**Hand-over after the customer visit: steering servo for a 1/12 car**

The customer sells 1/12 radio-controlled buggies and needs a replacement steering servo, complete with its arm and ready to screw in. It is a cheap spare part, so cost matters a great deal. Volume is 100,000 a year.

**Performance at 6 V**
- 0.22 N m at stall
- 60 degrees in 0.15 s, unloaded
- 0.5 kg steady push on the steering link
- 45 degrees each way for pulses of 1 to 2 ms
- no more than 3 degrees of free play at the arm

**Supply:** 4.8 to 6 V, 1 A at most, through a three-way servo plug for 0.64 mm square pins at 2.54 mm. The receiver is 120 mm away.

**Fit in the car**
- The output shaft lies parallel to the chassis plate, and the arm stands straight up from the plate at neutral.
- The plate has two holes 34 mm apart for 2.6 mm thread-forming screws. A hole for a 2 mm locating pin lies 4.5 mm from each, toward the arm.
- The link snaps onto a 4 mm ball, 14 mm from the shaft. At neutral the ball's centre is 20.75 mm above the plate, 17.6 mm along the shaft from the screw line, and 7 mm to one side of the middle.
- Room: 45 mm over the mounts, 43 mm along the shaft, 19 mm above the plate without the arm.

**Mass:** 17 g class.

**Use:** dry, dusty tracks, with frequent crashes.

**Our shop:** a usual hobby-electronics maker, with a toolroom, plastics and metal forming, machining and board assembly. Outside suppliers do castings, powder metal, springs, fasteners, heat treatment and plating.

The designer's answer:

**What the link asks of the shaft**

Stall torque over the reach gives the push at the ball: 0.22 N m / 14 mm = 16 N. The steady push of 0.5 kg is 4.9 N, or 0.069 N m.

The ball stands 20.75 mm above the plate at neutral and the reach is 14 mm, so the shaft lies 6.75 mm above the plate. A case that lies flat on the plate with its shaft in the middle is therefore 13.5 mm thick. With 0.8 mm walls, 11.9 mm is left inside at the gears. That width governs the gear train.

**Motor upright beside the shaft**

A lying motor would cross the output at right angles and need a face gear. An upright one needs only spur gears. I take a 12 mm brushed motor, 15 mm long, with flats at 10 mm. Its flats face the broad walls, because the full 12 mm would not pass the lower room, which is 11.7 mm wide.

The motor gives 1.9 mN m at stall, 0.65 mN m continuously and 15,000 rpm free at 6 V. A ratio near 177:1 turns this into the wanted torque and speed.

**Four stages on two pins**

Three equal stages would each need 5.6:1. An 8-tooth pinion then wants a 45-tooth wheel, which at module 0.3 is 13.5 mm across the pitch circle and too wide. Four stages fit: 8:34, 9:35, 9:29 and 9:30, together 177.5:1. The largest wheel, on the output, is 11.3 mm across its tips.

Gears A and C share one 1.2 mm pin. Gear B turns on a 1 mm pin above the motor. The meshes climb from the deck in order, so the cover can step down over the motor end. The overlapping wheels of gear B, gear C and the output lie 0.35 mm apart.

- **Torque:** 1.9 mN m x 177.5 x 0.9^4 = 0.221 N m, taking 90% for each stage.
- **Continuous torque:** 0.65 mN m by the same gain = 0.076 N m.
- **Free speed:** 15,000 x 6 / 177.5 = 507 degrees a second, or 0.118 s for 60 degrees.

**Where plastic teeth stop being enough**

At the last mesh, 0.22 N m on a working radius of 5.4 mm is 41 N. On a 2.5 mm face at module 0.35, with a form factor of 0.35, the root sees about 134 MPa. Acetal yields near 65 MPa, so gear C and the output gear are 42CrMo4. Metal injection moulding forms gear C's wheel with its pinion, and the output wheel with its shaft, which suits the volume. Gear C is hardened because it slides on its pin without a bush.

The earlier stages can be moulded plastic: gear A in nylon, gear B in acetal. Gear B's pinion is the weak tooth, so it is 0.12 mm thicker and gear C's wheel gives up that thickness. At stall it carries 25 mN m / 1.6 mm = 16 N, an estimated 36 MPa at the root, still to be tested. The motor pinion is hobbed brass, pressed on the knurled shaft.

**Holding the output shaft against the link**

The arm's blade passes above the cover, but the stud hangs its ball down beside the case. The ball's centre is at 30.3 mm, within the height of the upper bush (29.35 to 30.6 mm), so the link's push hardly tilts the shaft.

The bush is acetal, pressed into the cover. A 2.8 mm tail below the wheel runs in a cradle moulded on the deck, and the tooth load falls between the two. The cradle is open toward gear C, whose wheel would otherwise cut into it. Three gussets brace it.

The position sensor is a potentiometer directly under the output, in space that the gears leave free. Placed elsewhere it would need its own mesh, whose play would add to the reading. Its flatted shaft enters the tail, and a drop of removable retaining compound takes up the play. A lug on the output gear meets stops in the cover 95 degrees each side of neutral.

**A case open at both ends**

A deck divides the middle case: gears go in from above, electrics from below. A gear cover and a bottom cap close it. All three are moulded in PA6-GF30 and drawn along the shaft, with 0.5 degrees of draft on their outer walls. Four 1.4 x 22 mm screws run from the cap through the middle case and 3.6 mm into the cover.

**Mounts that need no slides**

The chassis screws run across the case's mould draw. Ears moulded on the case would need side slides for their holes. Instead the cover carries two slotted tabs, and a separate block hooks over each. The blocks are alike, and each is drawn along its own screw.

The block's screw ring stops 0.1 mm short of the plate, so tightening the screw pulls the case down. The case ends stand 0.35 mm clear of the blocks. Ribs on the end walls fill that gap and carry the link's push. A barb keeps each block on until it is screwed down.

**Arm and ball**

The arm is acetal, on a 4 mm spline with 20 teeth. At stall the spline carries 0.22 N m / 1.875 mm = 117 N, about 9 MPa on its flanks. The steel stud screws in from below. A spline steps by 18 degrees, too coarse for trimming, so the arm is set square on test and the controller stores that reading as neutral.

**Board, lead and heat**

The board lies across the bottom. Motor tags and potentiometer legs are soldered straight into it, with no wires between. A resonator good to 0.5% times the pulse: 7.5 microseconds in 1.5 ms, or 0.7 degrees at neutral. Stall draws 0.65 A, or 3.9 W, so the controller is to switch off after 3 s of stall.

The three-core lead leaves under one mounting block, where a ridge in the cap pinches it. Motor, potentiometer, pins, screws, lead and plug are bought.

**Building and opening it**

1. Press the pins into the deck and the pinion onto the motor.
2. Solder motor, potentiometer and lead to the board in a jig, push the group in from below with glue on the motor, and fit the cap.
3. Grease and fit gears A, B, C and the output gear.
4. Press the bush into the cover, fit the cover and drive the four screws.
5. Click on the blocks, then fit the arm with its stud.

To reach the gears, take the servo off the plate, remove the arm and undo the case screws. These also release the cap, so the case should stay standing on it.

**Check against the brief**

| Target | Verdict |
|---|---|
| 0.22 N m at stall | 0.221 calculated, with no slack; to be tested, and if it falls short the gear ratio must rise, at some cost in speed |
| 60 degrees in 0.15 s | 0.118 s calculated at free speed, without run-up and gear drag; these are to be worked out and tested |
| 0.5 kg steady push | 0.069 N m needed, 0.076 available; heating to be tested |
| 45 degrees each way | Travel met, with stops at 95; the pulse scaling is set in the controller and to be tested |
| Free play of 3 degrees | About 2 estimated without the saver; to be tested with it |
| 4.8 to 6 V, 1 A | At most 0.65 A on 6 V, at stall or starting from rest. Reversing at full speed would draw nearly 2 x 0.65 = 1.3 A, so the controller must first brake the motor to rest by shorting it, which takes nothing from the supply but slows reversals a little. The bridge can do this, but the sequence isn't set in the controller yet. Peaks on reversing, and running at 4.8 V, to be tested |
| Plug and 120 mm lead | Met; over 130 mm free |
| Plate holes, ball position | Met: screws 34 mm apart, pins 4.5 mm from them; ball 6.75 + 14 = 20.75 mm above the plate, 30.3 - 12.7 = 17.6 mm along the shaft and 7 mm to the side |
| 45 x 43 x 19 mm | Met without the saver, at 40 x 39 x 16.5; whether the saver fits within the 43 mm, and clears the plate 6.75 mm below the shaft's axis, is still to be checked |
| 17 g class | Missed; about 19.4 g estimated with arm and blocks, without the lead wires |
| Dry dust | To be tested; lips and grease, no seals |
| Crashes | Missed, as gear B's pinion is likely to break; to be tested with the saver below |
| 100,000 a year | Not shown yet; moulded, headed and hobbed pieces suit it, but mould cavities, cycle times and assembly time have to be worked out |
| Cheap | Not costed, and it must be before release; the two steel gears are the price of the torque |

Nothing in the train slips in a crash, so gear B's pinion is likely to break first. Crashes are frequent, so the arm needs a spring-loaded saver that yields above 0.22 N m but before the pinion breaks. Its setting has to be worked out and tested; it adds cost, mass and perhaps play. Water will get in.

The model that follows doesn't have the saver yet, which holds up its release. It is also 2.4 g over your 17 g, before lead wires and saver, and the motor and steel gears that give the torque leave no cheap way down. Can you accept that weight?

design.py (build123d, millimetres) builds the pieces and their assembly, and ends with product, the parts list, where each made piece names the folder of its shop programs. Its other words: bodies: what moves as one, the first standing still; joins: how the copies of a body hold; joints: a tree, each at 0 in the pose drawn; stops: copies that meet at the end of a range; couples: gears, screws, belts and cables; cables: drawn only; order: each copy with the way it comes from, and how far; show: about six seconds of the product at work; stands: false if it is held, hung or bolted down; mounted: what a wall, door or bench holds; part_of: the larger machine; yearly: how many are made in a year; spec: the ratings, loads, sizes and flows of such a product; drives: what moves each axis; tools: tool points with their payload. Part 1 of 2:

FILE: design.py
"""Three-wire steering servo of the 17 g class, with its arm, ball stud and two mounting blocks.

X runs along the case toward the lead, Z up the output shaft; the origin is the middle of the underside.
In the car the broad face toward -Y lies on the chassis, and at neutral the arm stands up from it, along +Y.
"""

from math import acos, cos, degrees, pi, radians, sin, tan

from build123d import *


DRAFT = 0.5
WALL, ROOF = 0.8, 0.85
FIT, UNIT_PLAY = 0.1, 0.04  # on a locating lip; in a bought unit
GAP = FIT / 2  # on one side of a fit, and under a thrust face
PIN_PLAY, JOURNAL_PLAY, SEAT_FIT, PIN_GRIP = 0.05, 0.07, 0.02, 0.01  # on the diameter: gear bores; output shaft; motor's seat; pins' seats
GLUE_PLAY, CRUSH, NIP = 0.2, 0.1, 0.02  # between the ribs round the motor; the bush's interference; how far a rib is squeezed
LEAD_IN, FINE_LEAD_IN = 0.3, 0.12  # the fine one on pins and thin walls
EDGE_R, INSIDE_R = 0.2, WALL / 2
GATE_ROOM = 0.5  # for what a gate leaves standing

# Case
CASE_L, CASE_W, CORNER_R = 28, 13.5, 0.5
CAP_SEAM, COVER_SEAM = 5.9, 19.6
NOSE_Z, KNEE_X, SHOULDER_Z, TOWER_Z, TOWER_CHAMFER = 25.1, -4.5, 27.2, 30.2, 0.7
PANEL_Z, PANEL_X, PANEL_W, PANEL_RUN, PANEL_FLARE = 27.4, -11.9, 11.2, 1.2, 0.7
DIMPLE_X, DIMPLE_D, DIMPLE_DEPTH, PIP_D = -7.9, 2.8, 0.3, 1.4
TURRET_R = 3.8  # houses the last pinion
PIN_BOSS_D, PIN_BOSS_H = 2.6, 0.8
COLLAR_D, COLLAR_Z = 9, 31
COLLAR_LIP, COLLAR_LIP_W = 0.4, 0.6  # over the bush
TAB_SPAN, TAB_T, TAB_HOLE_D, TAB_SLOT_W, MOUNT_PITCH = 40, 1.9, 4.7, 2.2, 34
SCREW_X, SCREW_Y, SCREW_RECESS, SCREW_RECESS_R = 12.35, 5.1, 1.2, 1.55
CASE_SCREW_D, CASE_SCREW_L, SCREW_HOLE_D, SCREW_PILOT_D, POST_R = 1.4, 22, 1.6, 1.15, 1.5
CASE_SCREW_FORM, ARM_SCREW_FORM = (2.66, 1.16, 0.28, 1.12), (4, 1.6, 1.5, 0.25)  # diameter and height of the head, then of the point
DECK_UNDER, DECK_Z, LIP_H, LIP_L, LIP_X = 17.6, 18.4, 0.8, 3.5, 8.3
RIB_T, RIB_DEPTH, RIB_PITCH, GUIDE_L, GUIDE_X, GUIDE_Y = 1, 6, 3.2, 1.4, -1.9, 4.8
BRIDGE_UNDER, BRIDGE_Z, CRADLE_OPEN, CRADLE_T, GUSSET_R = 20, 20.8, 0.9, 1, 6.5
END_RIB_Y, END_RIB_W, END_RIB_L, PROP_X, PROP_D = 4, 0.6, 5, 6.7, 1.8

# Mounting blocks
BLOCK_W, BLOCK_Z, HOOK_T, HOOK_Y, BEAD_W, BEAD_H = 5.3, 6.7, 2, 3, 1, 0.2
BLOCK_HOLE_D, BLOCK_HOLE_Z, BLOCK_RING_D, BLOCK_RING_H = 2.2, 12.7, 4.7, 0.3  # takes a 2.6 thread-forming chassis screw
BLOCK_PIN_D, BLOCK_PIN_Z, BLOCK_PIN_L, BLOCK_NOSE = 2, 17.2, 1.9, 0.7
CLAMP = 0.1  # the ring stops this short of the chassis, so that its screw draws the case down on it
BLOCK_WALL, BLOCK_BOSS_H, BLOCK_BACK, HOOK_LAND, HOOK_MOUTH, HOOK_RIB_W = 1, 5.2, 3, 2.8, 0.7, 0.5
TONGUE_W, TONGUE_T, BARB_H, BARB_CREST, BARB_RAMP, BARB_ROOM = 1.5, 0.8, 0.5, 0.4, 2.2, 0.2

# Gear train: module, pinion teeth, wheel teeth, pinion shift, wheel shift, backlash (taken off the wheel),
# and the tooth thickness that the wheel gives up to a weaker pinion
STAGE_1 = (0.3, 8, 34, 0.35, -0.35, 0.05, 0)
STAGE_2 = (0.3, 9, 35, 0.35, 0.2, 0.05, 0.03)
STAGE_3 = (0.35, 9, 29, 0.45, -0.15, 0.04, 0.12)
STAGE_4 = (0.35, 9, 30, 0.35, 0.2, 0.03, 0)
PRESSURE_ANGLE = 20
MOTOR_X = -STAGE_1[0] * (STAGE_1[1] + STAGE_1[2]) / 2  # the centre pin is at x = 0
SHORT_PIN_X, OUTPUT_X = -6.75, 7  # the shifts of stages 2 to 4 bring them to these centres
END_PLAY, GEAR_ROOM, WHEEL_GAP = 0.1, 0.2, 0.35  # over each stack; round a wheel; between wheels that overlap, which keep 0.15 at full float
PINION_Z, PINION_H, PINION_BORE = 18.6, 1.2, 0.95  # pressed over the knurl of the motor shaft, which is drawn plain
A_Z, A_FACE, A_SEAT, A_HUB_TOP, A_HUB_D, A_RING_H = DECK_Z + GATE_ROOM, 0.9, 20.15, 20.8, 4.6, 0.2
B_FACE, B_RIM_D = 1.5, 8.2
C_FACE, C_HUB_D, C_RIM_D = 2.1, 2.8, 7.4
OUTPUT_FACE, OUTPUT_HUB_D, OUTPUT_RIM_D = 2.5, 3.8, 8.2
WEB, STEEL_WEB = 0.8, 0.6
A_GATE_R, B_GATE_R, GATE_PAD_D, GATE_SINK = 3.1, 2.6, 1.2, 0.1  # three pads for the pin gates of a plastic wheel, sunk under its face
B_Z = A_HUB_TOP + WHEEL_GAP
C_Z = B_Z + B_FACE + WHEEL_GAP
OUTPUT_Z = C_Z + C_FACE + WHEEL_GAP
A_TOP, B_SEAT, B_TOP, C_TOP = C_Z - GAP, B_Z + B_FACE - WEB, C_Z + C_FACE, OUTPUT_Z + OUTPUT_FACE + GAP
CENTRE_PIN_D, CENTRE_PIN_Z, CENTRE_PIN_L, SHORT_PIN_D, SHORT_PIN_Z, SHORT_PIN_L, PIN_CHAMFER = 1.2, 18.2, 12, 1, 20.5, 6, 0.1
SEAT_WALL, COVER_SEAT_WALL, THRUST_R = 0.75, 1, 1.15  # round a pin's seats; the face of the cover that a pinion runs against

# Output shaft
JOURNAL_D, THRUST_D, BUSH_SEAT_D, BUSH_RIBS, TAIL_D, TAIL_L = 4.4, 5.4, 7, 20, 2.8, 3
BUSH_FLATS = BUSH_SEAT_D - 2 * GATE_ROOM
BUSH_CLOSURE = 0.07  # how far the bush's bore closes as it is pressed in
NEUTRAL, LUG_ANGLE, STOP_ANGLE, STOP_ARC = 90, 30, 95, 30  # the arm's angle at 1.5 ms; the stops lie each side of it
SPLINE_D, SPLINE_ROOT_D, SPLINE_TEETH, SPLINE_L = 4, 3.5, 20, 3
ARM_SCREW_D, ARM_SCREW_PITCH, ARM_SCREW_L, ARM_TAP_DEPTH, ARM_DRILL_DEPTH, ARM_SCREW_HOLE_D = 2, 0.4, 5, 4.4, 6.5, 2.2

# Arm and ball stud
ARM_Z, BLADE_Z, ARM_TOP, REACH = 31.2, 35.6, 37.8, 14
HUB_D, HUB_RECESS_D, BLADE_END_W, TIP_D, TIP_Z, TIP_TOP, ARM_EDGE_R = 8.2, 4.8, 4.5, 5, 34.5, 39, 0.5
BALL_D, BALL_DROP, NECK_D, STUD_COLLAR_D, STUD_COLLAR_H, NECK_R = 4, 4.2, 2.5, 3.1, 0.5, 0.5
STUD_THREAD_D, STUD_PITCH, STUD_THREAD_L, STUD_KEY, STUD_KEY_DEPTH, BALL_FLAT_D = 2, 0.4, 3.9, 1.5, 1.5, 2.2

# Motor, potentiometer and board
MOTOR_D, MOTOR_FLATS, MOTOR_L, MOTOR_SHAFT_D, MOTOR_BOSS_D, MOTOR_BOSS_H = 12, 10, 15, 1, 4, 0.7  # the N20 can
MOTOR_TAIL_H, MOTOR_TAG_D, MOTOR_TAG_L, MOTOR_TAG_Y, ARMATURE_D, ARMATURE_L, ARMATURE_Z, AIR_GAP = 1.2, 0.8, 1.5, 3.7, 7.4, 9, -2, 0.2
POT_W, POT_H, POT_BUSH_D, POT_SHAFT_D, POT_FLAT, POT_SHAFT_TOP = 8, 4, 3.1, 1.5, 1.1, 25.7
POT_LEG_PITCH, POT_LEG_Y, POT_LEG_D, POT_LEG_L, WIPER_D, WIPER_T = 2.5, 3.3, 0.6, 12.3, 6, 1
BOARD_L, BOARD_W, BOARD_T, BOARD_R = 21.2, 11.2, 0.8, 0.5
BOARD_Z = DECK_UNDER - MOTOR_L - BOARD_T
TAG_HOLE_D, LEAD_HOLE_D, POT_HOLE_D, TAIL_HOLE_D, PROP_HOLE_D = 1, 0.7, 0.85, 4.2, 2.2
TAG_HOLES = [(MOTOR_X, side * MOTOR_TAG_Y) for side in (1, -1)]
LEAD_HOLES = [(9.4, 1.6 * k) for k in (-1, 0, 1)]  # ground, supply, signal
POT_HOLES = [(OUTPUT_X + POT_LEG_PITCH * k, POT_LEG_Y) for k in (-1, 0, 1)]  # reference, wiper, ground

# Lead and plug: a JR-type servo plug for 0.64 square pins at 2.54 pitch
CORE_D = 1.2
PINCH_H = 0.25
PLUG_L, PLUG_W, PLUG_T, PLUG_PITCH, PLUG_CHAMFER = 14, 7.8, 2.55, 2.54, 0.6
BAND_L, BAND_W, BAND_T = 5, 8.2, 2.75
CONTACT_L, CONTACT_W, CONTACT_SHEET, CONTACT_PIN, PLUG_NOSE = 11.5, 1.7, 0.2, 0.64, 0.8
PLUG_MOUTH, WINDOW_L, LATCH_L = 1, 4, 2.6
PLUG_AT, PLUG_TURN = (6.5, -62, 0), 6.5

TAB_TOP = COVER_SEAM + TAB_T
CEILING_Z = TOWER_Z - ROOF
BUSH_H = COLLAR_Z - COLLAR_LIP - CEILING_Z
SPLINE_TOP = ARM_Z + SPLINE_L - OUTPUT_Z
BOARD_TOP = BOARD_Z + BOARD_T
LEAD_Z, NOTCH_W = CAP_SEAM - CORE_D / 2, 3 * CORE_D + 2 * FIT
SCREWS = [(sx * SCREW_X, sy * SCREW_Y) for sx in (1, -1) for sy in (1, -1)]
UP = (Align.CENTER, Align.CENTER, Align.MIN)
DOWN = (Align.CENTER, Align.CENTER, Align.MAX)


def lean(height):
    """How far a drafted wall leans in over that height."""
    return height * tan(radians(DRAFT))


def level(z):
    return Plane.XY.offset(z)


def polar(radius, angle):
    return radius * cos(radians(angle)), radius * sin(radians(angle))


def tip_radius(module, teeth, shift):
    return module * (teeth / 2 + 1 + shift)


LUG_R = tip_radius(STAGE_4[0], STAGE_4[2], STAGE_4[4])  # the stop lug reaches to the tips of the output wheel


def involute_teeth(module, teeth, shift, thinning, first):
    """Outline of a spur gear whose first tooth points at that angle."""
    alpha = radians(PRESSURE_ANGLE)
    base, tip, root = module * teeth / 2 * cos(alpha), tip_radius(module, teeth, shift), module * (teeth / 2 - 1.25 + shift)
    at_pitch = (pi / 2 + 2 * shift * tan(alpha) - thinning / module) / teeth

    def half(radius):
        roll = acos(min(base / radius, 1))
        return degrees(at_pitch + tan(alpha) - alpha - tan(roll) + roll)

    heel, step = root + module / 4, 360 / teeth  # the rounded root begins where the mating tips end
    foot = max(base, heel)
    with BuildSketch() as gear:
        with BuildLine():
            for angle in (first + k * step for k in range(teeth)):
                for side in (-1, 1):
                    ThreePointArc(*(polar(r, angle + side * half(r)) for r in (foot, (foot + tip) / 2, tip)))
                    if foot > heel:
                        Line(*(polar(r, angle + side * half(foot)) for r in (heel, foot)))
                ThreePointArc(*(polar(tip, angle + side * half(tip)) for side in (-1, 0, 1)))
                ThreePointArc(polar(heel, angle + half(foot)), polar(root, angle + step / 2), polar(heel, angle + step - half(foot)))
        make_face()
    return gear.sketch


def pinion_outline(stage, toward):
    """A stage's pinion, with a tooth toward its wheel."""
    module, teeth, _, shift, *_, given = stage
    return involute_teeth(module, teeth, shift, -given, toward)


def wheel_outline(stage, toward):
    """A stage's wheel, with a gap toward its pinion."""
    module, _, teeth, _, shift, backlash, given = stage
    return involute_teeth(module, teeth, shift, backlash + given, toward + 180 / teeth)


def serrated(crest_d, root_d, teeth):
    corners = ((root_d, -0.4), (crest_d, -0.12), (crest_d, 0.12), (root_d, 0.4))
    with BuildSketch() as outline:
        Polygon(*(polar(d / 2, (k + share) * 360 / teeth) for k in range(teeth) for d, share in corners), align=None)
    return outline.sketch


def spline_outline():
    return serrated(SPLINE_D, SPLINE_ROOT_D, SPLINE_TEETH)


def sector(inner, outer, start, end):
    with BuildSketch() as ring:
        with BuildLine():
            for radius in (inner, outer):
                CenterArc((0, 0), radius, start, end - start)
            for angle in (start, end):
                Line(polar(inner, angle), polar(outer, angle))
        make_face()
    return ring.sketch


def flatted(grown=0):
    """The section of the potentiometer's shaft, grown all round. Its flat faces -X."""
    with BuildSketch() as shaft:
        Circle(POT_SHAFT_D / 2 + grown)
        with Locations((POT_SHAFT_D / 2 + grown, 0)):
            Rectangle(POT_FLAT + 2 * grown, 2 * POT_SHAFT_D, align=(Align.MAX, Align.CENTER), mode=Mode.INTERSECT)
    return shaft.sketch


def corner_pads(radius):
    """Four pads that reach from the corners to that far round the case screws."""
    with BuildSketch() as pads:
        with GridLocations(2 * (SCREW_X + 2 * radius), 2 * (SCREW_Y + 2 * radius), 2, 2):
            RectangleRounded(6 * radius, 6 * radius, radius)
    return pads.sketch


def case_outline(inset=0):
    with BuildSketch() as outline:
        RectangleRounded(CASE_L - 2 * inset, CASE_W - 2 * inset, CORNER_R - inset)
    return outline.sketch


def room_outline(inset):
    """The room between the walls and the four screw posts."""
    with BuildSketch() as room:
        Rectangle(CASE_L - 2 * inset, CASE_W - 2 * inset)
        add(corner_pads(POST_R), mode=Mode.SUBTRACT)
    return room.sketch


def lead_in(x, y, z, diameter, into, size=LEAD_IN):
    """The 45 degree mouth of a bore that runs up (into = 1) or down (-1) from height z."""
    return Solid.make_cone(diameter / 2 + size, diameter / 2, size, Plane((x, y, z), z_dir=(0, 0, into)))


def web_recess(hub_d, rim_d, depth):
    """Cores a wheel out from below, down to its web."""
    with BuildPart() as recess:
        Cone(rim_d / 2, rim_d / 2 - 4 * lean(depth), depth, align=UP)
        if hub_d:
            Cone(hub_d / 2, hub_d / 2 + 4 * lean(depth), depth, align=UP, mode=Mode.SUBTRACT)
        fillet(recess.edges().group_by(Axis.Z)[-1], EDGE_R)
    return recess.part


def blended_boss(radius, height, edge):
    """A low round boss with a rounded top edge and a blend at its foot."""
    with BuildPart() as boss:
        with BuildSketch(Plane.XZ) as profile:
            Polygon((0, -GAP), (radius + LEAD_IN, -GAP), (radius + LEAD_IN, 0), (radius, 0), (radius, height), (0, height), align=None)
            foot, top = profile.vertices().filter_by_position(Axis.X, radius - GAP, radius + GAP).sort_by(Axis.Y)
            fillet(top, edge)
            fillet(profile.vertices().sort_by_distance(foot)[0], EDGE_R)
        revolve(axis=Axis.Z)
    return boss.part


def slope_z(x):
    """Height of the cover's sloping nose."""
    return NOSE_Z + (SHOULDER_Z - NOSE_Z) * (x + CASE_L / 2) / (KNEE_X + CASE_L / 2)


def make_gear_cover():
    end, side = CASE_L / 2 - lean(TOWER_Z - COVER_SEAM), CASE_W / 2 - lean(TOWER_Z - COVER_SEAM)
    step_lean, over = lean(TOWER_Z - SHOULDER_Z), -CASE_L / 2 - 1
    with BuildPart() as room:
        extrude(level(COVER_SEAM) * room_outline(WALL), amount=CEILING_Z - COVER_SEAM, taper=DRAFT)
        with BuildSketch(Plane.XZ):
            Polygon((over, slope_z(over) - ROOF), (KNEE_X, SHOULDER_Z - ROOF), (ROOF, SHOULDER_Z - ROOF),
                    (ROOF + step_lean, CEILING_Z), (ROOF + step_lean, COLLAR_Z), (over, COLLAR_Z), align=None)
        extrude(amount=CASE_W, both=True, mode=Mode.SUBTRACT)
        # Hollows under the panel and the turret
        with BuildSketch(level(NOSE_Z - ROOF)):
            with Locations((-SCREW_X + POST_R + LEAD_IN, 0)):
                Rectangle(SCREW_X - 2 * POST_R, PANEL_W - 2 * WALL, align=(Align.MIN, Align.CENTER))
        extrude(amount=SHOULDER_Z - NOSE_Z)
        with Locations((0, 0, SHOULDER_Z - ROOF)):
            Cylinder(TURRET_R - ROOF, TOWER_Z - SHOULDER_Z, align=UP)

    with BuildPart() as tabs:
        with BuildSketch(level(COVER_SEAM)):
            RectangleRounded(TAB_SPAN, CASE_W, CORNER_R)
        extrude(amount=TAB_T, taper=DRAFT)
        fillet(tabs.edges().group_by(Axis.Z)[-1], EDGE_R)

    with BuildPart() as cover:
        # Stepped body with a chamfered tower over the output gear
        extrude(level(COVER_SEAM) * case_outline(), amount=TOWER_Z - COVER_SEAM, taper=DRAFT)
        with BuildSketch(Plane.XZ):
            Polygon((over, slope_z(over)), (KNEE_X, SHOULDER_Z), (0, SHOULDER_Z), (step_lean, TOWER_Z - TOWER_CHAMFER),
                    (step_lean + TOWER_CHAMFER + 1, TOWER_Z + 1), (over, TOWER_Z + 1), align=None)
        extrude(amount=CASE_W, both=True, mode=Mode.SUBTRACT)
        with BuildSketch(Plane.YZ):
            with Locations((side, TOWER_Z), (-side, TOWER_Z)):
                RegularPolygon(TOWER_CHAMFER + step_lean, 4)
        extrude(amount=CASE_L, both=True, mode=Mode.SUBTRACT)
        with BuildSketch(Plane.XZ):
            with Locations((end, TOWER_Z)):
                RegularPolygon(TOWER_CHAMFER / 2, 4)
        extrude(amount=CASE_W, both=True, mode=Mode.SUBTRACT)
        # Turret, blended into the shoulder; boss over the centre pin; output collar
        with BuildSketch(Plane.XZ) as profile:
            Polygon((0, SHOULDER_Z - GAP), (TURRET_R + LEAD_IN, SHOULDER_Z - GAP), (TURRET_R + LEAD_IN, SHOULDER_Z), (TURRET_R, SHOULDER_Z),
                    (TURRET_R, TOWER_Z - TOWER_CHAMFER), (TURRET_R - TOWER_CHAMFER, TOWER_Z), (0, TOWER_Z), align=None)
            fillet(profile.vertices().sort_by_distance((TURRET_R, SHOULDER_Z))[0], EDGE_R)
        revolve(axis=Axis.Z)
        add(Pos(0, 0, TOWER_Z) * blended_boss(PIN_BOSS_D / 2, PIN_BOSS_H, LEAD_IN))
        add(Pos(OUTPUT_X, 0, TOWER_Z) * blended_boss(COLLAR_D / 2, COLLAR_Z - TOWER_Z, LEAD_IN))
        # Raised panel on the nose, with its dimple
        for z, run, flare in ((NOSE_Z, PANEL_RUN, PANEL_FLARE), (PANEL_Z, 0, 0)):
            with BuildSketch(level(z)):
                with Locations((PANEL_X - run, 0)):
                    RectangleRounded(KNEE_X - PANEL_X + run + flare, PANEL_W + 2 * flare, LEAD_IN, align=(Align.MIN, Align.CENTER))
        loft(ruled=True)
        fillet(cover.edges().filter_by_position(Axis.Z, PANEL_Z - GAP, PANEL_Z + GAP).filter_by(Plane.XY), EDGE_R / 2)
        with Locations((DIMPLE_X, 0, PANEL_Z)):
            Cone(DIMPLE_D / 2 - DIMPLE_DEPTH, DIMPLE_D / 2, DIMPLE_DEPTH, align=DOWN, mode=Mode.SUBTRACT)
        with Locations((DIMPLE_X, 0, PANEL_Z - DIMPLE_DEPTH)):
            Cone(PIP_D / 2, PIP_D / 4, DIMPLE_DEPTH * 2 / 3, align=UP)
        # Slotted tabs
        add(tabs.part)
        with BuildSketch(level(COVER_SEAM)):
            with GridLocations(MOUNT_PITCH, 1, 2, 1):
                Circle(TAB_HOLE_D / 2)
            with GridLocations(TAB_SPAN, 1, 2, 1):
                Rectangle(TAB_SPAN - MOUNT_PITCH, TAB_SLOT_W)
        extrude(amount=TAB_T, mode=Mode.SUBTRACT)
        rims = cover.edges().filter_by(GeomType.CIRCLE).filter_by_position(Axis.Z, TAB_TOP - GAP, TAB_TOP + GAP)
        fillet([rim for rim in rims if abs(rim.radius - TAB_HOLE_D / 2) < GAP], EDGE_R)
        add(room.part, mode=Mode.SUBTRACT)
        # Bosses with the upper seats of the two gear pins, a push fit
        seats = ((0, CENTRE_PIN_D, C_TOP, CEILING_Z, CENTRE_PIN_Z + CENTRE_PIN_L),
                 (SHORT_PIN_X, SHORT_PIN_D, B_TOP, SHOULDER_Z - ROOF, SHORT_PIN_Z + SHORT_PIN_L))
        for x, pin_d, gear_top, roof, pin_top in seats:
            mouth, boss_r = gear_top + END_PLAY, pin_d / 2 + COVER_SEAT_WALL
            with BuildSketch(Plane.XZ):
                Polygon((x, mouth), (x + THRUST_R, mouth), (x + boss_r, mouth + boss_r - THRUST_R), (x + boss_r, roof), (x, roof), align=None)
            revolve(axis=Axis((x, 0, 0), (0, 0, 1)))
            with Locations((x, 0, mouth)):
                Cylinder(pin_d / 2, pin_top + END_PLAY - mouth, align=UP, mode=Mode.SUBTRACT)
            add(lead_in(x, 0, mouth, pin_d, 1, EDGE_R), mode=Mode.SUBTRACT)
        # Seat of the bush and the two end stops
        with Locations((OUTPUT_X, 0, CEILING_Z)):
            Cylinder(BUSH_SEAT_D / 2, BUSH_H, align=UP, mode=Mode.SUBTRACT)
            Cylinder(BUSH_SEAT_D / 2 - COLLAR_LIP_W, COLLAR_Z - CEILING_Z, align=UP, mode=Mode.SUBTRACT)
        stop = STOP_ANGLE + LUG_ANGLE / 2
        for start in (stop, -stop - STOP_ARC):
            pad = Pos(OUTPUT_X, 0, CEILING_Z) * sector(BUSH_SEAT_D / 2 + FIT, LUG_R, start, start + STOP_ARC)
            extrude(pad, amount=CEILING_Z - OUTPUT_Z - OUTPUT_FACE - WHEEL_GAP, dir=(0, 0, -1))
        # Pilot holes of the case screws, cored up to the roof
        for x, y in SCREWS:
            depth = (CEILING_Z if x > 0 else slope_z(x) - ROOF) - COVER_SEAM
            with Locations((x, y, COVER_SEAM)):
                Cone(SCREW_PILOT_D / 2, SCREW_PILOT_D / 2 - lean(depth), depth, align=UP, mode=Mode.SUBTRACT)
            add(lead_in(x, y, COVER_SEAM, SCREW_PILOT_D - FIT, 1), mode=Mode.SUBTRACT)
    return cover.part


CAP_INSET = lean(COVER_SEAM - CAP_SEAM)
A_ROOM_R = tip_radius(STAGE_1[0], STAGE_1[2], STAGE_1[4]) + GEAR_ROOM
MOTOR_SEAT_R = (MOTOR_BOSS_D + SEAT_FIT) / 2


def make_middle_case():
    inner_y = CASE_W / 2 - CAP_INSET - WALL
    rooted, in_deck = inner_y + LEAD_IN, DECK_UNDER + GAP  # ribs start inside the wall and the deck
    lip_x, lip_y = ((size - 3 * WALL - FIT) / 2 for size in (CASE_L, CASE_W))
    post_guide = SCREW_X - POST_R - GAP - GUIDE_L / 2 + lean(DECK_UNDER - CAP_SEAM)
    with BuildPart() as bridge:
        with Locations((MOTOR_X, 0, DECK_Z)):
            Cylinder(MOTOR_SEAT_R + WALL, BRIDGE_Z - DECK_Z, align=UP)
        with Locations((0, 0, DECK_Z)):
            Cylinder(A_ROOM_R, BRIDGE_Z - DECK_Z, align=UP, mode=Mode.SUBTRACT)
        with Locations((SHORT_PIN_X, 0, BRIDGE_Z)):
            Cylinder(SHORT_PIN_D / 2 + SEAT_WALL, B_SEAT - GAP - BRIDGE_Z, align=UP)
    with BuildPart() as cradle:
        height, bore = OUTPUT_Z - GAP - DECK_Z, (TAIL_D + JOURNAL_PLAY) / 2
        # Three gussets brace the cradle against the lips, and so keep the tooth load off the potentiometer's shaft
        with BuildSketch(level(DECK_Z)):
            with Locations((OUTPUT_X, 0)):
                Rectangle(RIB_T, 2 * lip_y, align=(Align.MIN, Align.CENTER))
                Rectangle(lip_x - OUTPUT_X, RIB_T, align=(Align.MIN, Align.CENTER))
        extrude(amount=height, taper=DRAFT)
        with Locations((OUTPUT_X, 0, DECK_Z)):
            Cone(GUSSET_R, bore + CRADLE_T / 2, height, align=UP, mode=Mode.INTERSECT)
            Cone(bore + CRADLE_T + lean(height), bore + CRADLE_T, height, align=UP)
            Cylinder(GUSSET_R, GAP, align=DOWN)  # the deck's skin, into which the roots blend
            skin = cradle.faces().filter_by(Plane.XY).sort_by(Axis.Z)[1]
            fillet(skin.inner_wires().edges(), EDGE_R)
            Cone(bore - lean(height), bore, height, align=UP, mode=Mode.SUBTRACT)
        add(lead_in(OUTPUT_X, 0, DECK_Z + height, 2 * bore - FIT, -1, EDGE_R), mode=Mode.SUBTRACT)
        split(bisect_by=Plane((OUTPUT_X - CRADLE_OPEN, 0, DECK_Z), z_dir=(cos(radians(DRAFT)), 0, -sin(radians(DRAFT)))))

    with BuildPart() as ribs:
        # Partition, and ribs that hold the motor against turning and grip the potentiometer
        with BuildSketch(level(in_deck)):
            with Locations((MOTOR_X + MOTOR_D / 2 + FIT + RIB_T / 2, 0)):
                Rectangle(RIB_T, 2 * rooted)
        extrude(amount=-RIB_DEPTH - GAP, taper=DRAFT)
        for x, face, depth in ((MOTOR_X, (MOTOR_FLATS + GLUE_PLAY) / 2, RIB_DEPTH), (OUTPUT_X - RIB_T, POT_W / 2 - NIP, POT_H)):
            with BuildSketch(level(in_deck)):
                with Locations((x, 0)):
                    with GridLocations(RIB_PITCH, rooted + face, 2, 2):
                        Rectangle(RIB_T, rooted - face)
            extrude(amount=-depth - GAP, taper=DRAFT)
        # Four guides run down the walls; two of them lean on the screw posts
        with BuildSketch(level(in_deck)):
            with Locations((GUIDE_X, 0), (post_guide, 0), (post_guide + GUIDE_L / 2, 0)):
                with GridLocations(1, GUIDE_Y + rooted, 1, 2):
                    Rectangle(GUIDE_L, rooted - GUIDE_Y)
        extrude(amount=CAP_SEAM - in_deck, taper=DRAFT)
    # The rooms under and over the gear deck, with rounded corners
    with BuildPart() as room:
        extrude(level(CAP_SEAM) * room_outline(CAP_INSET + WALL), amount=DECK_UNDER - CAP_SEAM, taper=DRAFT)
        fillet(room.edges() - room.edges().group_by(Axis.Z)[0], INSIDE_R)
    with BuildPart() as tray:
        extrude(level(DECK_Z) * room_outline(WALL + GAP), amount=COVER_SEAM - DECK_Z)
        fillet(tray.edges() - tray.edges().group_by(Axis.Z)[-1], INSIDE_R)

    with BuildPart() as case:
        extrude(level(COVER_SEAM) * case_outline(), amount=COVER_SEAM - CAP_SEAM, dir=(0, 0, -1), taper=DRAFT)
        add([room.part, tray.part], mode=Mode.SUBTRACT)
        # Lips that locate the cover
        with BuildSketch(level(in_deck)):
            with GridLocations(2 * lip_x, 1, 2, 1):
                Rectangle(WALL, LIP_L)
            with GridLocations(2 * LIP_X, 2 * lip_y, 2, 2):
                Rectangle(LIP_L, WALL)
        extrude(amount=COVER_SEAM + LIP_H - in_deck)
        fillet(case.edges(Select.NEW).filter_by_position(Axis.Z, in_deck, COVER_SEAM - GAP), EDGE_R)
        chamfer(case.edges().group_by(Axis.Z)[-1], LEAD_IN)
        # Bridge over the motor pinion, boss that rises into gear A, cradle under the output gear
        add([bridge.part, cradle.part])
        with Locations((0, 0, DECK_Z)):
            Cylinder(CENTRE_PIN_D / 2 + SEAT_WALL, A_SEAT - GAP - DECK_Z, align=UP)
        # Two ribs on each end wall wedge the case between its mounting blocks, and carry the link's push into them
        for y in (-END_RIB_Y, END_RIB_Y):
            crest = (MOUNT_PITCH - BLOCK_W) / 2 + lean(CASE_W / 2 - y) + 2 * NIP
            foot = CASE_L / 2 - FIT
            flank = END_RIB_W / 2 + crest - foot
            with BuildSketch(level(COVER_SEAM)):
                Polygon((foot, y - flank), (crest, y - END_RIB_W / 2), (crest, y + END_RIB_W / 2), (foot, y + flank), align=None)
                mirror(about=Plane.YZ)
            extrude(amount=END_RIB_L, dir=(0, 0, -1), taper=DRAFT)
        # The roots of partition, ribs and guides are rounded
        add(ribs.part)
        fillet(case.edges(Select.NEW).filter_by_position(Axis.Z, CAP_SEAM + GAP, DECK_Z), EDGE_R)
        # The guides go on past the seam, locate the cap and end as ledges for the board
        back = inner_y - GAP + lean(DECK_UNDER - CAP_SEAM)
        with BuildSketch(level(in_deck)):
            with Locations((GUIDE_X, 0), (post_guide, 0)):
                with GridLocations(1, GUIDE_Y + back, 1, 2):
                    Rectangle(GUIDE_L, back - GUIDE_Y)
        extrude(amount=BOARD_TOP + END_PLAY - in_deck, taper=DRAFT)
        # Seats of the motor and the potentiometer, press seats of the pins, holes of the case screws
        with Locations((MOTOR_X, 0, DECK_UNDER)):
            Cylinder(MOTOR_SEAT_R, BRIDGE_UNDER - DECK_UNDER, align=UP, mode=Mode.SUBTRACT)
        with Locations((OUTPUT_X, 0, DECK_UNDER)):
            Cylinder((POT_BUSH_D + FIT) / 2, DECK_Z - DECK_UNDER, align=UP, mode=Mode.SUBTRACT)
        for x, seat in ((MOTOR_X, 2 * MOTOR_SEAT_R), (OUTPUT_X, POT_BUSH_D + FIT)):
            add(lead_in(x, 0, DECK_UNDER, seat, 1, FINE_LEAD_IN), mode=Mode.SUBTRACT)
        for x, pin_d, floor, mouth in ((0, CENTRE_PIN_D, CENTRE_PIN_Z, A_SEAT - GAP), (SHORT_PIN_X, SHORT_PIN_D, SHORT_PIN_Z, B_SEAT - GAP)):
            with Locations((x, 0, floor)):
                Cylinder((pin_d - PIN_GRIP) / 2, mouth - floor, align=UP, mode=Mode.SUBTRACT)
            add(lead_in(x, 0, mouth, pin_d - PIN_GRIP, -1, FINE_LEAD_IN), mode=Mode.SUBTRACT)
        with Locations(*[(x, y, CAP_SEAM) for x, y in SCREWS]):
            Cone(SCREW_HOLE_D / 2, SCREW_HOLE_D / 2 + CAP_INSET, COVER_SEAM - CAP_SEAM, align=UP, mode=Mode.SUBTRACT)
    return case.part


def make_bottom_cap():
    with BuildPart() as cap:
        extrude(level(CAP_SEAM) * case_outline(CAP_INSET), amount=CAP_SEAM, dir=(0, 0, -1), taper=DRAFT)
        fillet(cap.edges().group_by(Axis.Z)[0], EDGE_R)
        extrude(level(CAP_SEAM) * room_outline(CAP_INSET + WALL), amount=CAP_SEAM - WALL, dir=(0, 0, -1), taper=DRAFT, mode=Mode.SUBTRACT)
        # Corner steps that carry the board
        with BuildSketch(level(WALL)):
            add(corner_pads(SCREW_RECESS_R + WALL))
            Rectangle(CASE_L - WALL, CASE_W - WALL, mode=Mode.INTERSECT)
        extrude(amount=BOARD_Z - GAP - WALL)
        # A prop passes through the board and holds the potentiometer up against the deck
        with Locations((PROP_X, 0, WALL)):
            height = DECK_UNDER - POT_H + 2 * NIP - WALL
            Cone(PROP_D / 2, PROP_D / 2 - lean(height), height, align=UP)
        chamfer(cap.edges().group_by(Axis.Z)[-1], LEAD_IN)
        # Corner recesses for the screw heads
        extrude(corner_pads(SCREW_RECESS_R), amount=SCREW_RECESS, mode=Mode.SUBTRACT)
        with Locations(*SCREWS):
            Cylinder(SCREW_HOLE_D / 2, CAP_SEAM, align=UP, mode=Mode.SUBTRACT)
        # Notch for the lead, with a ridge that pinches it against the middle case as its strain relief
        with Locations((CASE_L / 2, 0, CAP_SEAM)):
            Box(4 * WALL, NOTCH_W, CORE_D, align=DOWN, mode=Mode.SUBTRACT)
        with BuildSketch(Plane.XZ):
            with Locations((CASE_L / 2 - CAP_INSET - WALL / 2, CAP_SEAM - CORE_D)):
                Trapezoid(WALL - FIT, PINCH_H, 60, align=(Align.CENTER, Align.MIN))
        extrude(amount=NOTCH_W / 2, both=True)
    return cap.part


BLOCK_FACE = CLAMP + BLOCK_RING_H - CASE_W / 2
BARB_TIP = TAB_HOLE_D / 2 - BARB_ROOM
SHUT_OFF = BLOCK_NOSE / (CASE_W / 2 - BLOCK_FACE)  # a slope of 3 degrees, on which the mould's halves close beside the tongue


def channel_z(y):
    """Height of the channel's floor, which rises from the block's nose to the back of its slot."""
    return (y - CASE_W / 2) * SHUT_OFF


def make_mounting_block():
    """Hooks over a tab from behind; the face with the pin looks at the car's chassis. Origin: under the tab's hole."""
    front, parting, back = BLOCK_FACE, CASE_W / 2, CASE_W / 2 + BLOCK_BACK
    bottom, top, hole = BLOCK_Z - COVER_SEAM, TAB_T + HOOK_T, BLOCK_HOLE_Z - COVER_SEAM
    land, root, bead, tip = parting - HOOK_LAND, front + BLOCK_WALL, parting + BEAD_W, BARB_TIP
    low, high = hole - BLOCK_BOSS_H / 2, hole + BLOCK_BOSS_H / 2
    # A springy tongue in the channel's floor, whose barb clicks into the tab's hole and keeps the block on until it is screwed down
    with BuildPart() as tongue:
        with BuildSketch(level(-2 * TONGUE_T)):
            Circle(tip)
            Rectangle(2 * tip, -2 * root, align=(Align.CENTER, Align.MAX))
            wide = TONGUE_W / 2 + lean(tip - root)
            Polygon((-wide, root), (wide, root), (TONGUE_W / 2, tip), (-TONGUE_W / 2, tip), align=None, mode=Mode.INTERSECT)
        extrude(amount=2 * TONGUE_T + BARB_H)
        with BuildSketch(Plane.YZ):
            foot = tip - BARB_CREST - BARB_RAMP
            Polygon((root, channel_z(root) - TONGUE_T), (tip, channel_z(tip) - TONGUE_T), (tip, BARB_H),
                    (tip - BARB_CREST, BARB_H - BARB_CREST * SHUT_OFF), (foot, channel_z(foot)), (root, channel_z(root)), align=None)
        extrude(amount=BLOCK_W, both=True, mode=Mode.INTERSECT)

    with BuildPart() as block:
        for way, crown in ((parting - front, top), (-BLOCK_BACK, top + BEAD_H)):
            with BuildSketch(Plane.XZ.offset(-parting)):
                with Locations((0, bottom)):
                    RectangleRounded(BLOCK_W, crown - bottom, LEAD_IN, align=(Align.CENTER, Align.MIN))
            extrude(amount=way, taper=DRAFT)
        with BuildSketch(Plane.YZ):
            # Slot for the tab, with a nose and a mouth that lead it in
            Polygon((front, -BLOCK_NOSE), (front + BLOCK_NOSE, -lean(land - front - BLOCK_NOSE)), (land, 0), (parting, 0), (parting, TAB_T + FIT),
                    (land, TAB_T + FIT), (HOOK_Y, TAB_T + HOOK_MOUTH), (HOOK_Y, top), (front, top), align=None)
            # Behind the bead the back swells into a buttress for the hook
            swell = back - bead
            Polygon((back, top + BEAD_H - swell), (back, top + BEAD_H), (bead, top + BEAD_H), align=None)
            Polygon((bead, bottom), (back, bottom), (back, high + swell), (bead, high), align=None)
        extrude(amount=BLOCK_W, both=True, mode=Mode.SUBTRACT)
        # A sloping channel leaves two rails for the tab to lie on
        with BuildSketch(Plane((0, parting, 0), x_dir=(1, 0, 0), z_dir=(0, -SHUT_OFF, 1))):
            Trapezoid(BLOCK_W - 2 * BLOCK_WALL + 2 * lean(CASE_W), CASE_W, 90 - DRAFT, align=(Align.CENTER, Align.MAX))
        extrude(amount=BLOCK_NOSE, mode=Mode.SUBTRACT)
        # Two ribs under the hook pinch the tab
        for side in (-1, 1):
            with BuildSketch(Plane.YZ.offset(side * (BLOCK_W - BLOCK_WALL) / 2)):
                Polygon((land + LEAD_IN, TAB_T - NIP), (parting, TAB_T - NIP), (parting, TAB_T + FIT), (land, TAB_T + FIT), align=None)
            extrude(amount=HOOK_RIB_W / 2, both=True)
        # Locating pin, and the screw hole in its ring
        with BuildSketch(Plane.XZ.offset(-front)):
            with Locations((0, BLOCK_PIN_Z - COVER_SEAM)):
                Circle(BLOCK_PIN_D / 2)
        extrude(amount=BLOCK_PIN_L)
        fillet(block.edges().group_by(Axis.Y)[0], LEAD_IN)
        with BuildSketch(Plane.XZ.offset(-front)):
            with Locations((0, hole)):
                Circle(BLOCK_RING_D / 2)
        extrude(amount=BLOCK_RING_H)
        with BuildSketch(Plane.XZ.offset(BLOCK_RING_H - front)):
            with Locations((0, hole)):
                Circle(BLOCK_HOLE_D / 2)
        extrude(amount=-CASE_W / 2, taper=DRAFT, mode=Mode.SUBTRACT)
        # Pockets core the block out from behind, round the boss of the screw; the upper one frees the tongue
        with BuildSketch(Plane.XZ.offset(-back)):
            for z0, z1 in ((bottom + BLOCK_WALL, low), (high, BARB_H + LEAD_IN)):
                with Locations((0, z0)):
                    RectangleRounded(BLOCK_W - 2 * BLOCK_WALL, z1 - z0, CORNER_R, align=(Align.CENTER, Align.MIN))
        extrude(amount=back - root, taper=DRAFT, mode=Mode.SUBTRACT)
        with BuildSketch(Plane.XZ.offset(-back)):
            with Locations((0, high - BLOCK_WALL)):
                Rectangle(BLOCK_W - 2 * BLOCK_WALL, BLOCK_BOSS_H, align=(Align.CENTER, Align.MAX))
        extrude(amount=back, taper=DRAFT, mode=Mode.SUBTRACT)
        add(tongue.part)
    return block.part


def compound_gear(driven, driving, toward, face, height):
    """The wheel of one stage under the pinion of the next; both mesh on the same side, or on opposite sides."""
    with BuildPart() as gear:
        extrude(wheel_outline(driven, toward[0]), amount=face)
        extrude(level(face) * pinion_outline(driving, toward[1]), amount=height - face)
    return gear.part


def running_bore(pin_d, mouth, top):
    with BuildPart() as bore:
        with Locations((0, 0, mouth)):
            Cylinder((pin_d + PIN_PLAY) / 2, top - mouth, align=UP)
        add(lead_in(0, 0, mouth, pin_d + PIN_PLAY, 1, FINE_LEAD_IN))
    return bore.part


def make_gear_a():
    """Its hollow hub stands over the boss of the centre pin; gear C runs on the plain ring on top."""
    seat, height = A_SEAT - A_Z, A_TOP - A_Z
    with BuildPart() as gear:
        add(compound_gear(STAGE_1, STAGE_2, (180, 180), A_FACE, height - A_RING_H))
        Cylinder(A_HUB_D / 2, A_HUB_TOP - A_Z, align=UP)
        Cylinder(CENTRE_PIN_D / 2 + 2 * EDGE_R, height, align=UP)
        Cylinder(CENTRE_PIN_D / 2 + SEAT_WALL + GEAR_ROOM, seat, align=UP, mode=Mode.SUBTRACT)
        add(running_bore(CENTRE_PIN_D, seat, height), mode=Mode.SUBTRACT)
        with PolarLocations(A_GATE_R, 3):
            Cylinder(GATE_PAD_D / 2, GATE_SINK, align=UP, mode=Mode.SUBTRACT)
    return gear.part


def make_gear_b():
    """The rim hangs round the boss of the short pin, on which the web runs."""
    with BuildPart() as gear:
        add(compound_gear(STAGE_2, STAGE_3, (0, 0), B_FACE, B_TOP - B_Z))
        add(web_recess(0, B_RIM_D, B_FACE - WEB), mode=Mode.SUBTRACT)
        add(running_bore(SHORT_PIN_D, B_SEAT - B_Z, B_TOP - B_Z), mode=Mode.SUBTRACT)
        with Locations((0, 0, GATE_SINK)), PolarLocations(B_GATE_R, 3):
            Cone(GATE_PAD_D / 2, GATE_PAD_D / 2 + 4 * lean(B_FACE - WEB), B_FACE - WEB, align=UP)
    return gear.part


def make_gear_c():
    """Hardened, phosphated and greased, it slides on its ground pin at 0.02 m/s, with 10 MPa at stall."""
    with BuildPart() as gear:
        add(compound_gear(STAGE_3, STAGE_4, (180, 0), C_FACE, C_TOP - C_Z))
        add(web_recess(C_HUB_D, C_RIM_D, C_FACE - STEEL_WEB), mode=Mode.SUBTRACT)
        add(running_bore(CENTRE_PIN_D, 0, C_TOP - C_Z), mode=Mode.SUBTRACT)
    return gear.part


def make_motor_pinion():
    with BuildPart() as pinion:
        extrude(pinion_outline(STAGE_1, 0), amount=PINION_H)
        Cylinder(PINION_BORE / 2, PINION_H, align=UP, mode=Mode.SUBTRACT)
        add(lead_in(0, 0, 0, PINION_BORE, 1, FINE_LEAD_IN), mode=Mode.SUBTRACT)
    return pinion.part


def make_output_gear():
    """At neutral the stop lug points along +X and the socket's flat along -X."""
    thrust, spline, clocked = CEILING_Z - END_PLAY - OUTPUT_Z, ARM_Z - OUTPUT_Z, Rot(Z=-NEUTRAL)
    with BuildPart() as gear:
        extrude(wheel_outline(STAGE_4, 180), amount=OUTPUT_FACE)
        add(web_recess(OUTPUT_HUB_D, OUTPUT_RIM_D, OUTPUT_FACE - STEEL_WEB), mode=Mode.SUBTRACT)
        # Thrust collar with the stop lug, journal and spline
        with Locations((0, 0, OUTPUT_FACE)):
            Cylinder(THRUST_D / 2, thrust - OUTPUT_FACE, align=UP)
        lug = clocked * sector(JOURNAL_D / 2, LUG_R, -LUG_ANGLE / 2, LUG_ANGLE / 2)
        extrude(level(OUTPUT_FACE) * lug, amount=thrust - OUTPUT_FACE, dir=(0, 0, 1))
        with Locations((0, 0, thrust)):
            Cylinder(JOURNAL_D / 2, spline - thrust - GAP, align=UP)
        chamfer(gear.edges().group_by(Axis.Z)[-1], FINE_LEAD_IN)
        extrude(level(spline - GAP) * spline_outline(), amount=SPLINE_L + GAP)
        # Tail that runs in the cradle, with the flatted socket that slips over the potentiometer's shaft
        Cone(TAIL_D / 2 - lean(TAIL_L), TAIL_D / 2, TAIL_L, align=DOWN)
        chamfer(gear.edges().group_by(Axis.Z)[0], FINE_LEAD_IN)
        extrude(level(-TAIL_L) * (clocked * flatted(LEAD_IN)), amount=LEAD_IN - GAP, taper=45, mode=Mode.SUBTRACT)
        extrude(level(-TAIL_L) * (clocked * flatted(GAP)), amount=TAIL_L + POT_SHAFT_TOP + LEAD_IN - OUTPUT_Z, mode=Mode.SUBTRACT)
        # M2 thread of the arm screw
        with Locations((0, 0, SPLINE_TOP)):
            Cylinder(ARM_SCREW_D / 2, ARM_TAP_DEPTH, align=DOWN, mode=Mode.SUBTRACT)
            Cylinder((ARM_SCREW_D - ARM_SCREW_PITCH) / 2, ARM_DRILL_DEPTH, align=DOWN, mode=Mode.SUBTRACT)
    return gear.part


def make_output_bush():
    """Its crush ribs grip the cover's seat; the collar's lip and the gear's thrust collar shut it in."""
    root_d = BUSH_SEAT_D - 2 * CRUSH
    bore = JOURNAL_D + JOURNAL_PLAY + BUSH_CLOSURE  # as moulded; the press closes it to its running play
    with BuildPart() as bush:
        extrude(serrated(BUSH_SEAT_D + CRUSH, root_d, BUSH_RIBS), amount=BUSH_H - EDGE_R, dir=(0, 0, 1))
        Cylinder(root_d / 2 - GAP, BUSH_H, align=UP)
        # One flat keeps the gate off the seat; the one opposite keeps the press even
        Box(2 * BUSH_SEAT_D, BUSH_FLATS, BUSH_H, align=UP, mode=Mode.INTERSECT)
        Cylinder(bore / 2, BUSH_H, align=UP, mode=Mode.SUBTRACT)
        add(lead_in(0, 0, 0, bore, 1, FINE_LEAD_IN), mode=Mode.SUBTRACT)
    return bush.part


def make_arm():
    """Origin: the middle of the hub's underside."""
    blade, top = BLADE_Z - ARM_Z, ARM_TOP - ARM_Z
    hub_r, blade_r = HUB_D / 2, BLADE_END_W / 2
    flank = degrees(acos((hub_r - blade_r) / REACH))
    with BuildPart() as arm:
        with BuildSketch(level(blade)):
            with BuildLine():
                ThreePointArc(*(polar(hub_r, a) for a in (flank, 180, -flank)))
                ThreePointArc(*(Vector(REACH, 0) + polar(blade_r, a) for a in (-flank, 0, flank)))
                for a in (flank, -flank):
                    Line(polar(hub_r, a), Vector(REACH, 0) + polar(blade_r, a))
            make_face()
        extrude(amount=top - blade, dir=(0, 0, 1))
        fillet(arm.edges().group_by(Axis.Z)[-1], ARM_EDGE_R)
        Cone(hub_r - 2 * lean(blade), hub_r, blade, align=UP)
        with Locations((REACH, 0, TIP_Z - ARM_Z)):
            Cylinder(TIP_D / 2, BLADE_Z - TIP_Z, align=UP)
        fillet(arm.edges().filter_by_position(Axis.Z, TIP_Z - ARM_Z - GAP, TIP_Z - ARM_Z + GAP), ARM_EDGE_R)
        with Locations((REACH, 0, blade)):
            Cone(TIP_D / 2, TIP_D / 2 - lean(TIP_TOP - BLADE_Z), TIP_TOP - BLADE_Z, align=UP)
        fillet(arm.edges().group_by(Axis.Z)[-1], ARM_EDGE_R)
        # Recess for the screw head
        with Locations((0, 0, blade)):
            Cylinder(HUB_RECESS_D / 2, top - blade, align=UP, mode=Mode.SUBTRACT)
        fillet([e for e in arm.edges().filter_by(GeomType.CIRCLE) if e.arc_center.Z > top - GAP and abs(e.length - pi * HUB_RECESS_D) < GAP], EDGE_R)
        Cylinder(ARM_SCREW_HOLE_D / 2, top, align=UP, mode=Mode.SUBTRACT)
        # Splined socket, a push fit
        extrude(spline_outline(), amount=SPLINE_L, mode=Mode.SUBTRACT)
        add(lead_in(0, 0, 0, SPLINE_ROOT_D, 1, LEAD_IN + END_PLAY), mode=Mode.SUBTRACT)
        # M2 thread of the ball stud
        with Locations((REACH, 0, 0)):
            Cylinder(STUD_THREAD_D / 2, TIP_TOP - ARM_Z, align=UP, mode=Mode.SUBTRACT)
        add(lead_in(REACH, 0, TIP_TOP - ARM_Z, STUD_THREAD_D, -1, EDGE_R), mode=Mode.SUBTRACT)
    return arm.part


BALL_END = -BALL_DROP - (BALL_D**2 - BALL_FLAT_D**2) ** 0.5 / 2

def make_ball_stud():
    """Origin: the face of the collar that bears on the arm. The ball takes a 4 mm steering link."""
    neck_start = -STUD_COLLAR_H - (STUD_COLLAR_D - NECK_D) / 2
    neck_end = -BALL_DROP + (BALL_D**2 - NECK_D**2) ** 0.5 / 2
    with BuildPart() as stud:
        with BuildSketch(Plane.XZ) as profile:
            with BuildLine():
                Polyline((BALL_FLAT_D / 2, BALL_END), (0, BALL_END), (0, STUD_THREAD_L), (STUD_THREAD_D / 2 - LEAD_IN, STUD_THREAD_L),
                         (STUD_THREAD_D / 2, STUD_THREAD_L - LEAD_IN), (STUD_THREAD_D / 2, 0), (STUD_COLLAR_D / 2, 0),
                         (STUD_COLLAR_D / 2, -STUD_COLLAR_H), (NECK_D / 2, neck_start), (NECK_D / 2, neck_end))
                ThreePointArc((NECK_D / 2, neck_end), (BALL_D / 2, -BALL_DROP), (BALL_FLAT_D / 2, BALL_END))
            make_face()
            fillet([v for v in profile.vertices() if abs(v.X - NECK_D / 2) < 0.01], NECK_R)
        revolve(axis=Axis.Z)
        # Socket for a 1.5 hexagon key
        with BuildSketch(level(BALL_END)):
            RegularPolygon(STUD_KEY / 2, 6, major_radius=False)
        extrude(amount=STUD_KEY_DEPTH, mode=Mode.SUBTRACT)
    return stud.part


def make_control_board():
    holes = (([(MOTOR_X, 0)], TAIL_HOLE_D), ([(PROP_X, 0)], PROP_HOLE_D),
             (TAG_HOLES, TAG_HOLE_D), (LEAD_HOLES, LEAD_HOLE_D), (POT_HOLES, POT_HOLE_D))
    with BuildPart() as board:
        with BuildSketch():
            RectangleRounded(BOARD_L, BOARD_W, BOARD_R)
            for places, diameter in holes:
                with Locations(*places):
                    Circle(diameter / 2, mode=Mode.SUBTRACT)
        extrude(amount=BOARD_T)
    return board.part


def make_motor():
    """Can, bearings, solder tags, and the plastic brush cap that keeps the can off the board's copper. Origin: the middle of the front face."""
    with BuildPart() as motor:
        with BuildSketch():
            Circle(MOTOR_D / 2)
            Rectangle(MOTOR_D + 1, MOTOR_FLATS, mode=Mode.INTERSECT)
        extrude(amount=-MOTOR_L)
        chamfer(motor.edges().group_by(Axis.Z)[-1], LEAD_IN)
        Cylinder(MOTOR_BOSS_D / 2, MOTOR_BOSS_H, align=UP)
        with Locations((0, 0, -MOTOR_L)):
            Cylinder(MOTOR_BOSS_D / 2, MOTOR_TAIL_H, align=DOWN)
            with GridLocations(1, 2 * MOTOR_TAG_Y, 1, 2):
                Cylinder(MOTOR_TAG_D / 2, MOTOR_TAG_L, align=DOWN)
            Cylinder((MOTOR_SHAFT_D + UNIT_PLAY) / 2, MOTOR_L + MOTOR_BOSS_H, align=UP, mode=Mode.SUBTRACT)
        with Locations((0, 0, ARMATURE_Z + END_PLAY)):
            Cylinder(ARMATURE_D / 2 + AIR_GAP, ARMATURE_L + 2 * END_PLAY, align=DOWN, mode=Mode.SUBTRACT)
    return motor.part


def make_motor_rotor():
    shaft = PINION_Z + PINION_H - DECK_UNDER
    with BuildPart() as rotor:
        with Locations((0, 0, shaft)):
            Cylinder(MOTOR_SHAFT_D / 2, shaft + MOTOR_L - END_PLAY, align=DOWN)
        chamfer(rotor.edges().group_by(Axis.Z)[-1], FINE_LEAD_IN)
        with Locations((0, 0, ARMATURE_Z)):
            Cylinder(ARMATURE_D / 2, ARMATURE_L, align=DOWN)
    return rotor.part


def make_potentiometer():
    """Origin: the middle of the face that lies against the deck."""
    with BuildPart() as pot:
        with BuildSketch():
            RectangleRounded(POT_W, POT_W, CORNER_R)
        extrude(amount=-POT_H)
        chamfer(pot.edges().group_by(Axis.Z)[-1], LEAD_IN)
        Cylinder(POT_BUSH_D / 2, DECK_Z - DECK_UNDER, align=UP)
        with Locations(*[(x - OUTPUT_X, y, -POT_H) for x, y in POT_HOLES]):
            Cylinder(POT_LEG_D / 2, POT_LEG_L, align=DOWN)
        chamfer(pot.edges().group_by(Axis.Z)[0], EDGE_R)
        with Locations((0, 0, -POT_H / 2)):
            Cylinder((POT_SHAFT_D + UNIT_PLAY) / 2, POT_H, align=UP, mode=Mode.SUBTRACT)
            Cylinder(WIPER_D / 2 + END_PLAY, WIPER_T + END_PLAY, mode=Mode.SUBTRACT)
    return pot.part


def make_potentiometer_shaft():
    flat = OUTPUT_Z - TAIL_L - LEAD_IN - DECK_UNDER
    with BuildPart() as shaft:
        with Locations((0, 0, -POT_H / 2)):
            Cylinder(WIPER_D / 2, WIPER_T)
            Cylinder(POT_SHAFT_D / 2, POT_H / 2 + flat, align=UP)
        extrude(level(flat) * flatted(), amount=POT_SHAFT_TOP - DECK_UNDER - flat)
        chamfer(shaft.edges().group_by(Axis.Z)[-1], LEAD_IN)
    return shaft.part


def make_plug_housing():
    """Origin: under the middle of the rear face; the mouth looks toward -X."""
    rear = (Align.MAX, Align.CENTER, Align.MIN)
    with BuildPart() as plug:
        Box(PLUG_L, PLUG_W, PLUG_T, align=rear)
        chamfer(plug.edges().filter_by(Axis.X).group_by(Axis.Z)[-1], PLUG_CHAMFER)
        chamfer(plug.edges().group_by(Axis.X)[0], LEAD_IN)
        Box(BAND_L, BAND_W, BAND_T, align=rear)
        # Contact cavities, pin mouths, and the windows of the three latches underneath
        for k in (-1, 0, 1):
            with Locations((0, k * PLUG_PITCH, (PLUG_T - CONTACT_W - GAP) / 2)):
                Box(PLUG_L - PLUG_NOSE, CONTACT_W + GAP, CONTACT_W + GAP, align=rear, mode=Mode.SUBTRACT)
            with Locations((-PLUG_L, k * PLUG_PITCH, PLUG_T / 2)):
                Box(2 * PLUG_NOSE, PLUG_MOUTH, PLUG_MOUTH, mode=Mode.SUBTRACT)
            with BuildSketch():
                with Locations((-BAND_L, k * PLUG_PITCH)):
                    Rectangle(WINDOW_L, CONTACT_W, align=(Align.MAX, Align.CENTER))
                    Rectangle(LATCH_L, CONTACT_W - 2 * LEAD_IN, align=(Align.MAX, Align.CENTER), mode=Mode.SUBTRACT)
            extrude(amount=PLUG_T / 2, mode=Mode.SUBTRACT)
    return plug.part


def make_plug_contact():
    """A crimped box socket. Origin: the middle of its mouth."""
    ahead = (Align.MIN, Align.CENTER, Align.CENTER)
    with BuildPart() as contact:
        Box(CONTACT_L, CONTACT_W, CONTACT_W, align=ahead)
        Box(CONTACT_L / 2, CONTACT_PIN, CONTACT_PIN, align=ahead, mode=Mode.SUBTRACT)
        with Locations((CONTACT_L, 0, 0)):
            Box(CONTACT_L / 2, CONTACT_W - 2 * CONTACT_SHEET, CONTACT_W - 2 * CONTACT_SHEET, mode=Mode.SUBTRACT)
    return contact.part


def make_pin(d, length):
    with BuildPart() as pin:
        Cylinder(d / 2, length, align=UP)
        chamfer(pin.edges().filter_by(GeomType.CIRCLE), PIN_CHAMFER)
    return pin.part


def make_screw(d, length, head_d, head_h, point_d, point_l):
    """Pan head with a cross recess. Origin: the face that bears on the work."""
    with BuildPart() as screw:
        with BuildSketch(Plane.XZ) as profile:
            Polygon((0, -length), (point_d / 2, -length), (d / 2, point_l - length), (d / 2, 0),
                    (head_d / 2, 0), (head_d / 2, head_h), (0, head_h), align=None)
            fillet(profile.vertices().group_by(Axis.Y)[-1].sort_by(Axis.X)[-1], 0.35 * d)
        revolve(axis=Axis.Z)
        for plane in (Plane.XZ, Plane.YZ):
            with BuildSketch(plane):
                Polygon((-0.7 * d, head_h), (-0.2 * d, 0.2 * d), (0.2 * d, 0.2 * d), (0.7 * d, head_h), align=None)
            extrude(amount=0.17 * d, both=True, mode=Mode.SUBTRACT)
    return screw.part


# The lead as it lies: the middle core's place, its heading, and how far the ribbon is rolled about it
LEAD_PATH = [
    ((20, -2.2, 3), (1, -0.45, -0.4), 0),
    ((27.5, -4.3, 1.9), (1, -0.22, 0), 0),
    ((38, -6.5, 1.9), (1, -0.18, 0), 40),
    ((49, -9, 1.9), (1, -0.42, 0), 75),
    ((58, -15.5, 1.9), (1, -0.9, 0), 85),
    ((65.5, -23, 1.9), (1, -1.4, 0), 85),
    ((66.3, -30, 1.9), (-0.35, -1, 0), 100),
    ((56, -39.3, 1.9), (-1, -0.65, 0), 125),
    ((43, -46, 1.9), (-1, -0.46, 0), 150),
    ((29.5, -52, 1.9), (-1, -0.41, 0), 200),
    ((19.5, -56, 1.9), (-1, -0.45, 0), 230),
]
PLUG = Pos(PLUG_AT) * Rot(Z=PLUG_TURN)
PLUG_FAN = 11.5  # degrees; the cores spread as they near the plug


def lead_core(k):
    """Core -1 is ground, 0 supply, 1 signal: from its hole in the board, through the notch, to its contact."""
    x, y = LEAD_HOLES[k + 1]
    points = [((x, y, BOARD_TOP), (0.45, 0, 1))]
    points += [((CASE_L / 2 - inside, k * CORE_D, LEAD_Z), (1, 0, 0)) for inside in (1, 0)]
    for place, heading, roll in LEAD_PATH:
        left = Vector(0, 0, 1).cross(Vector(heading)).normalized()
        across = left.rotate(Axis((0, 0, 0), heading), roll)
        points.append((tuple(Vector(place) + across * k * CORE_D), heading))
    for depth, fan in ((0, (1 - k) * PLUG_FAN), (PLUG_L - PLUG_NOSE - CONTACT_L * 3 / 4, 0)):
        points.append((tuple((PLUG * Pos(-depth, k * PLUG_PITCH, PLUG_T / 2)).position), (*polar(-1, PLUG_TURN + fan), 0)))
    return [["frame", list(place), list(heading)] for place, heading in points]
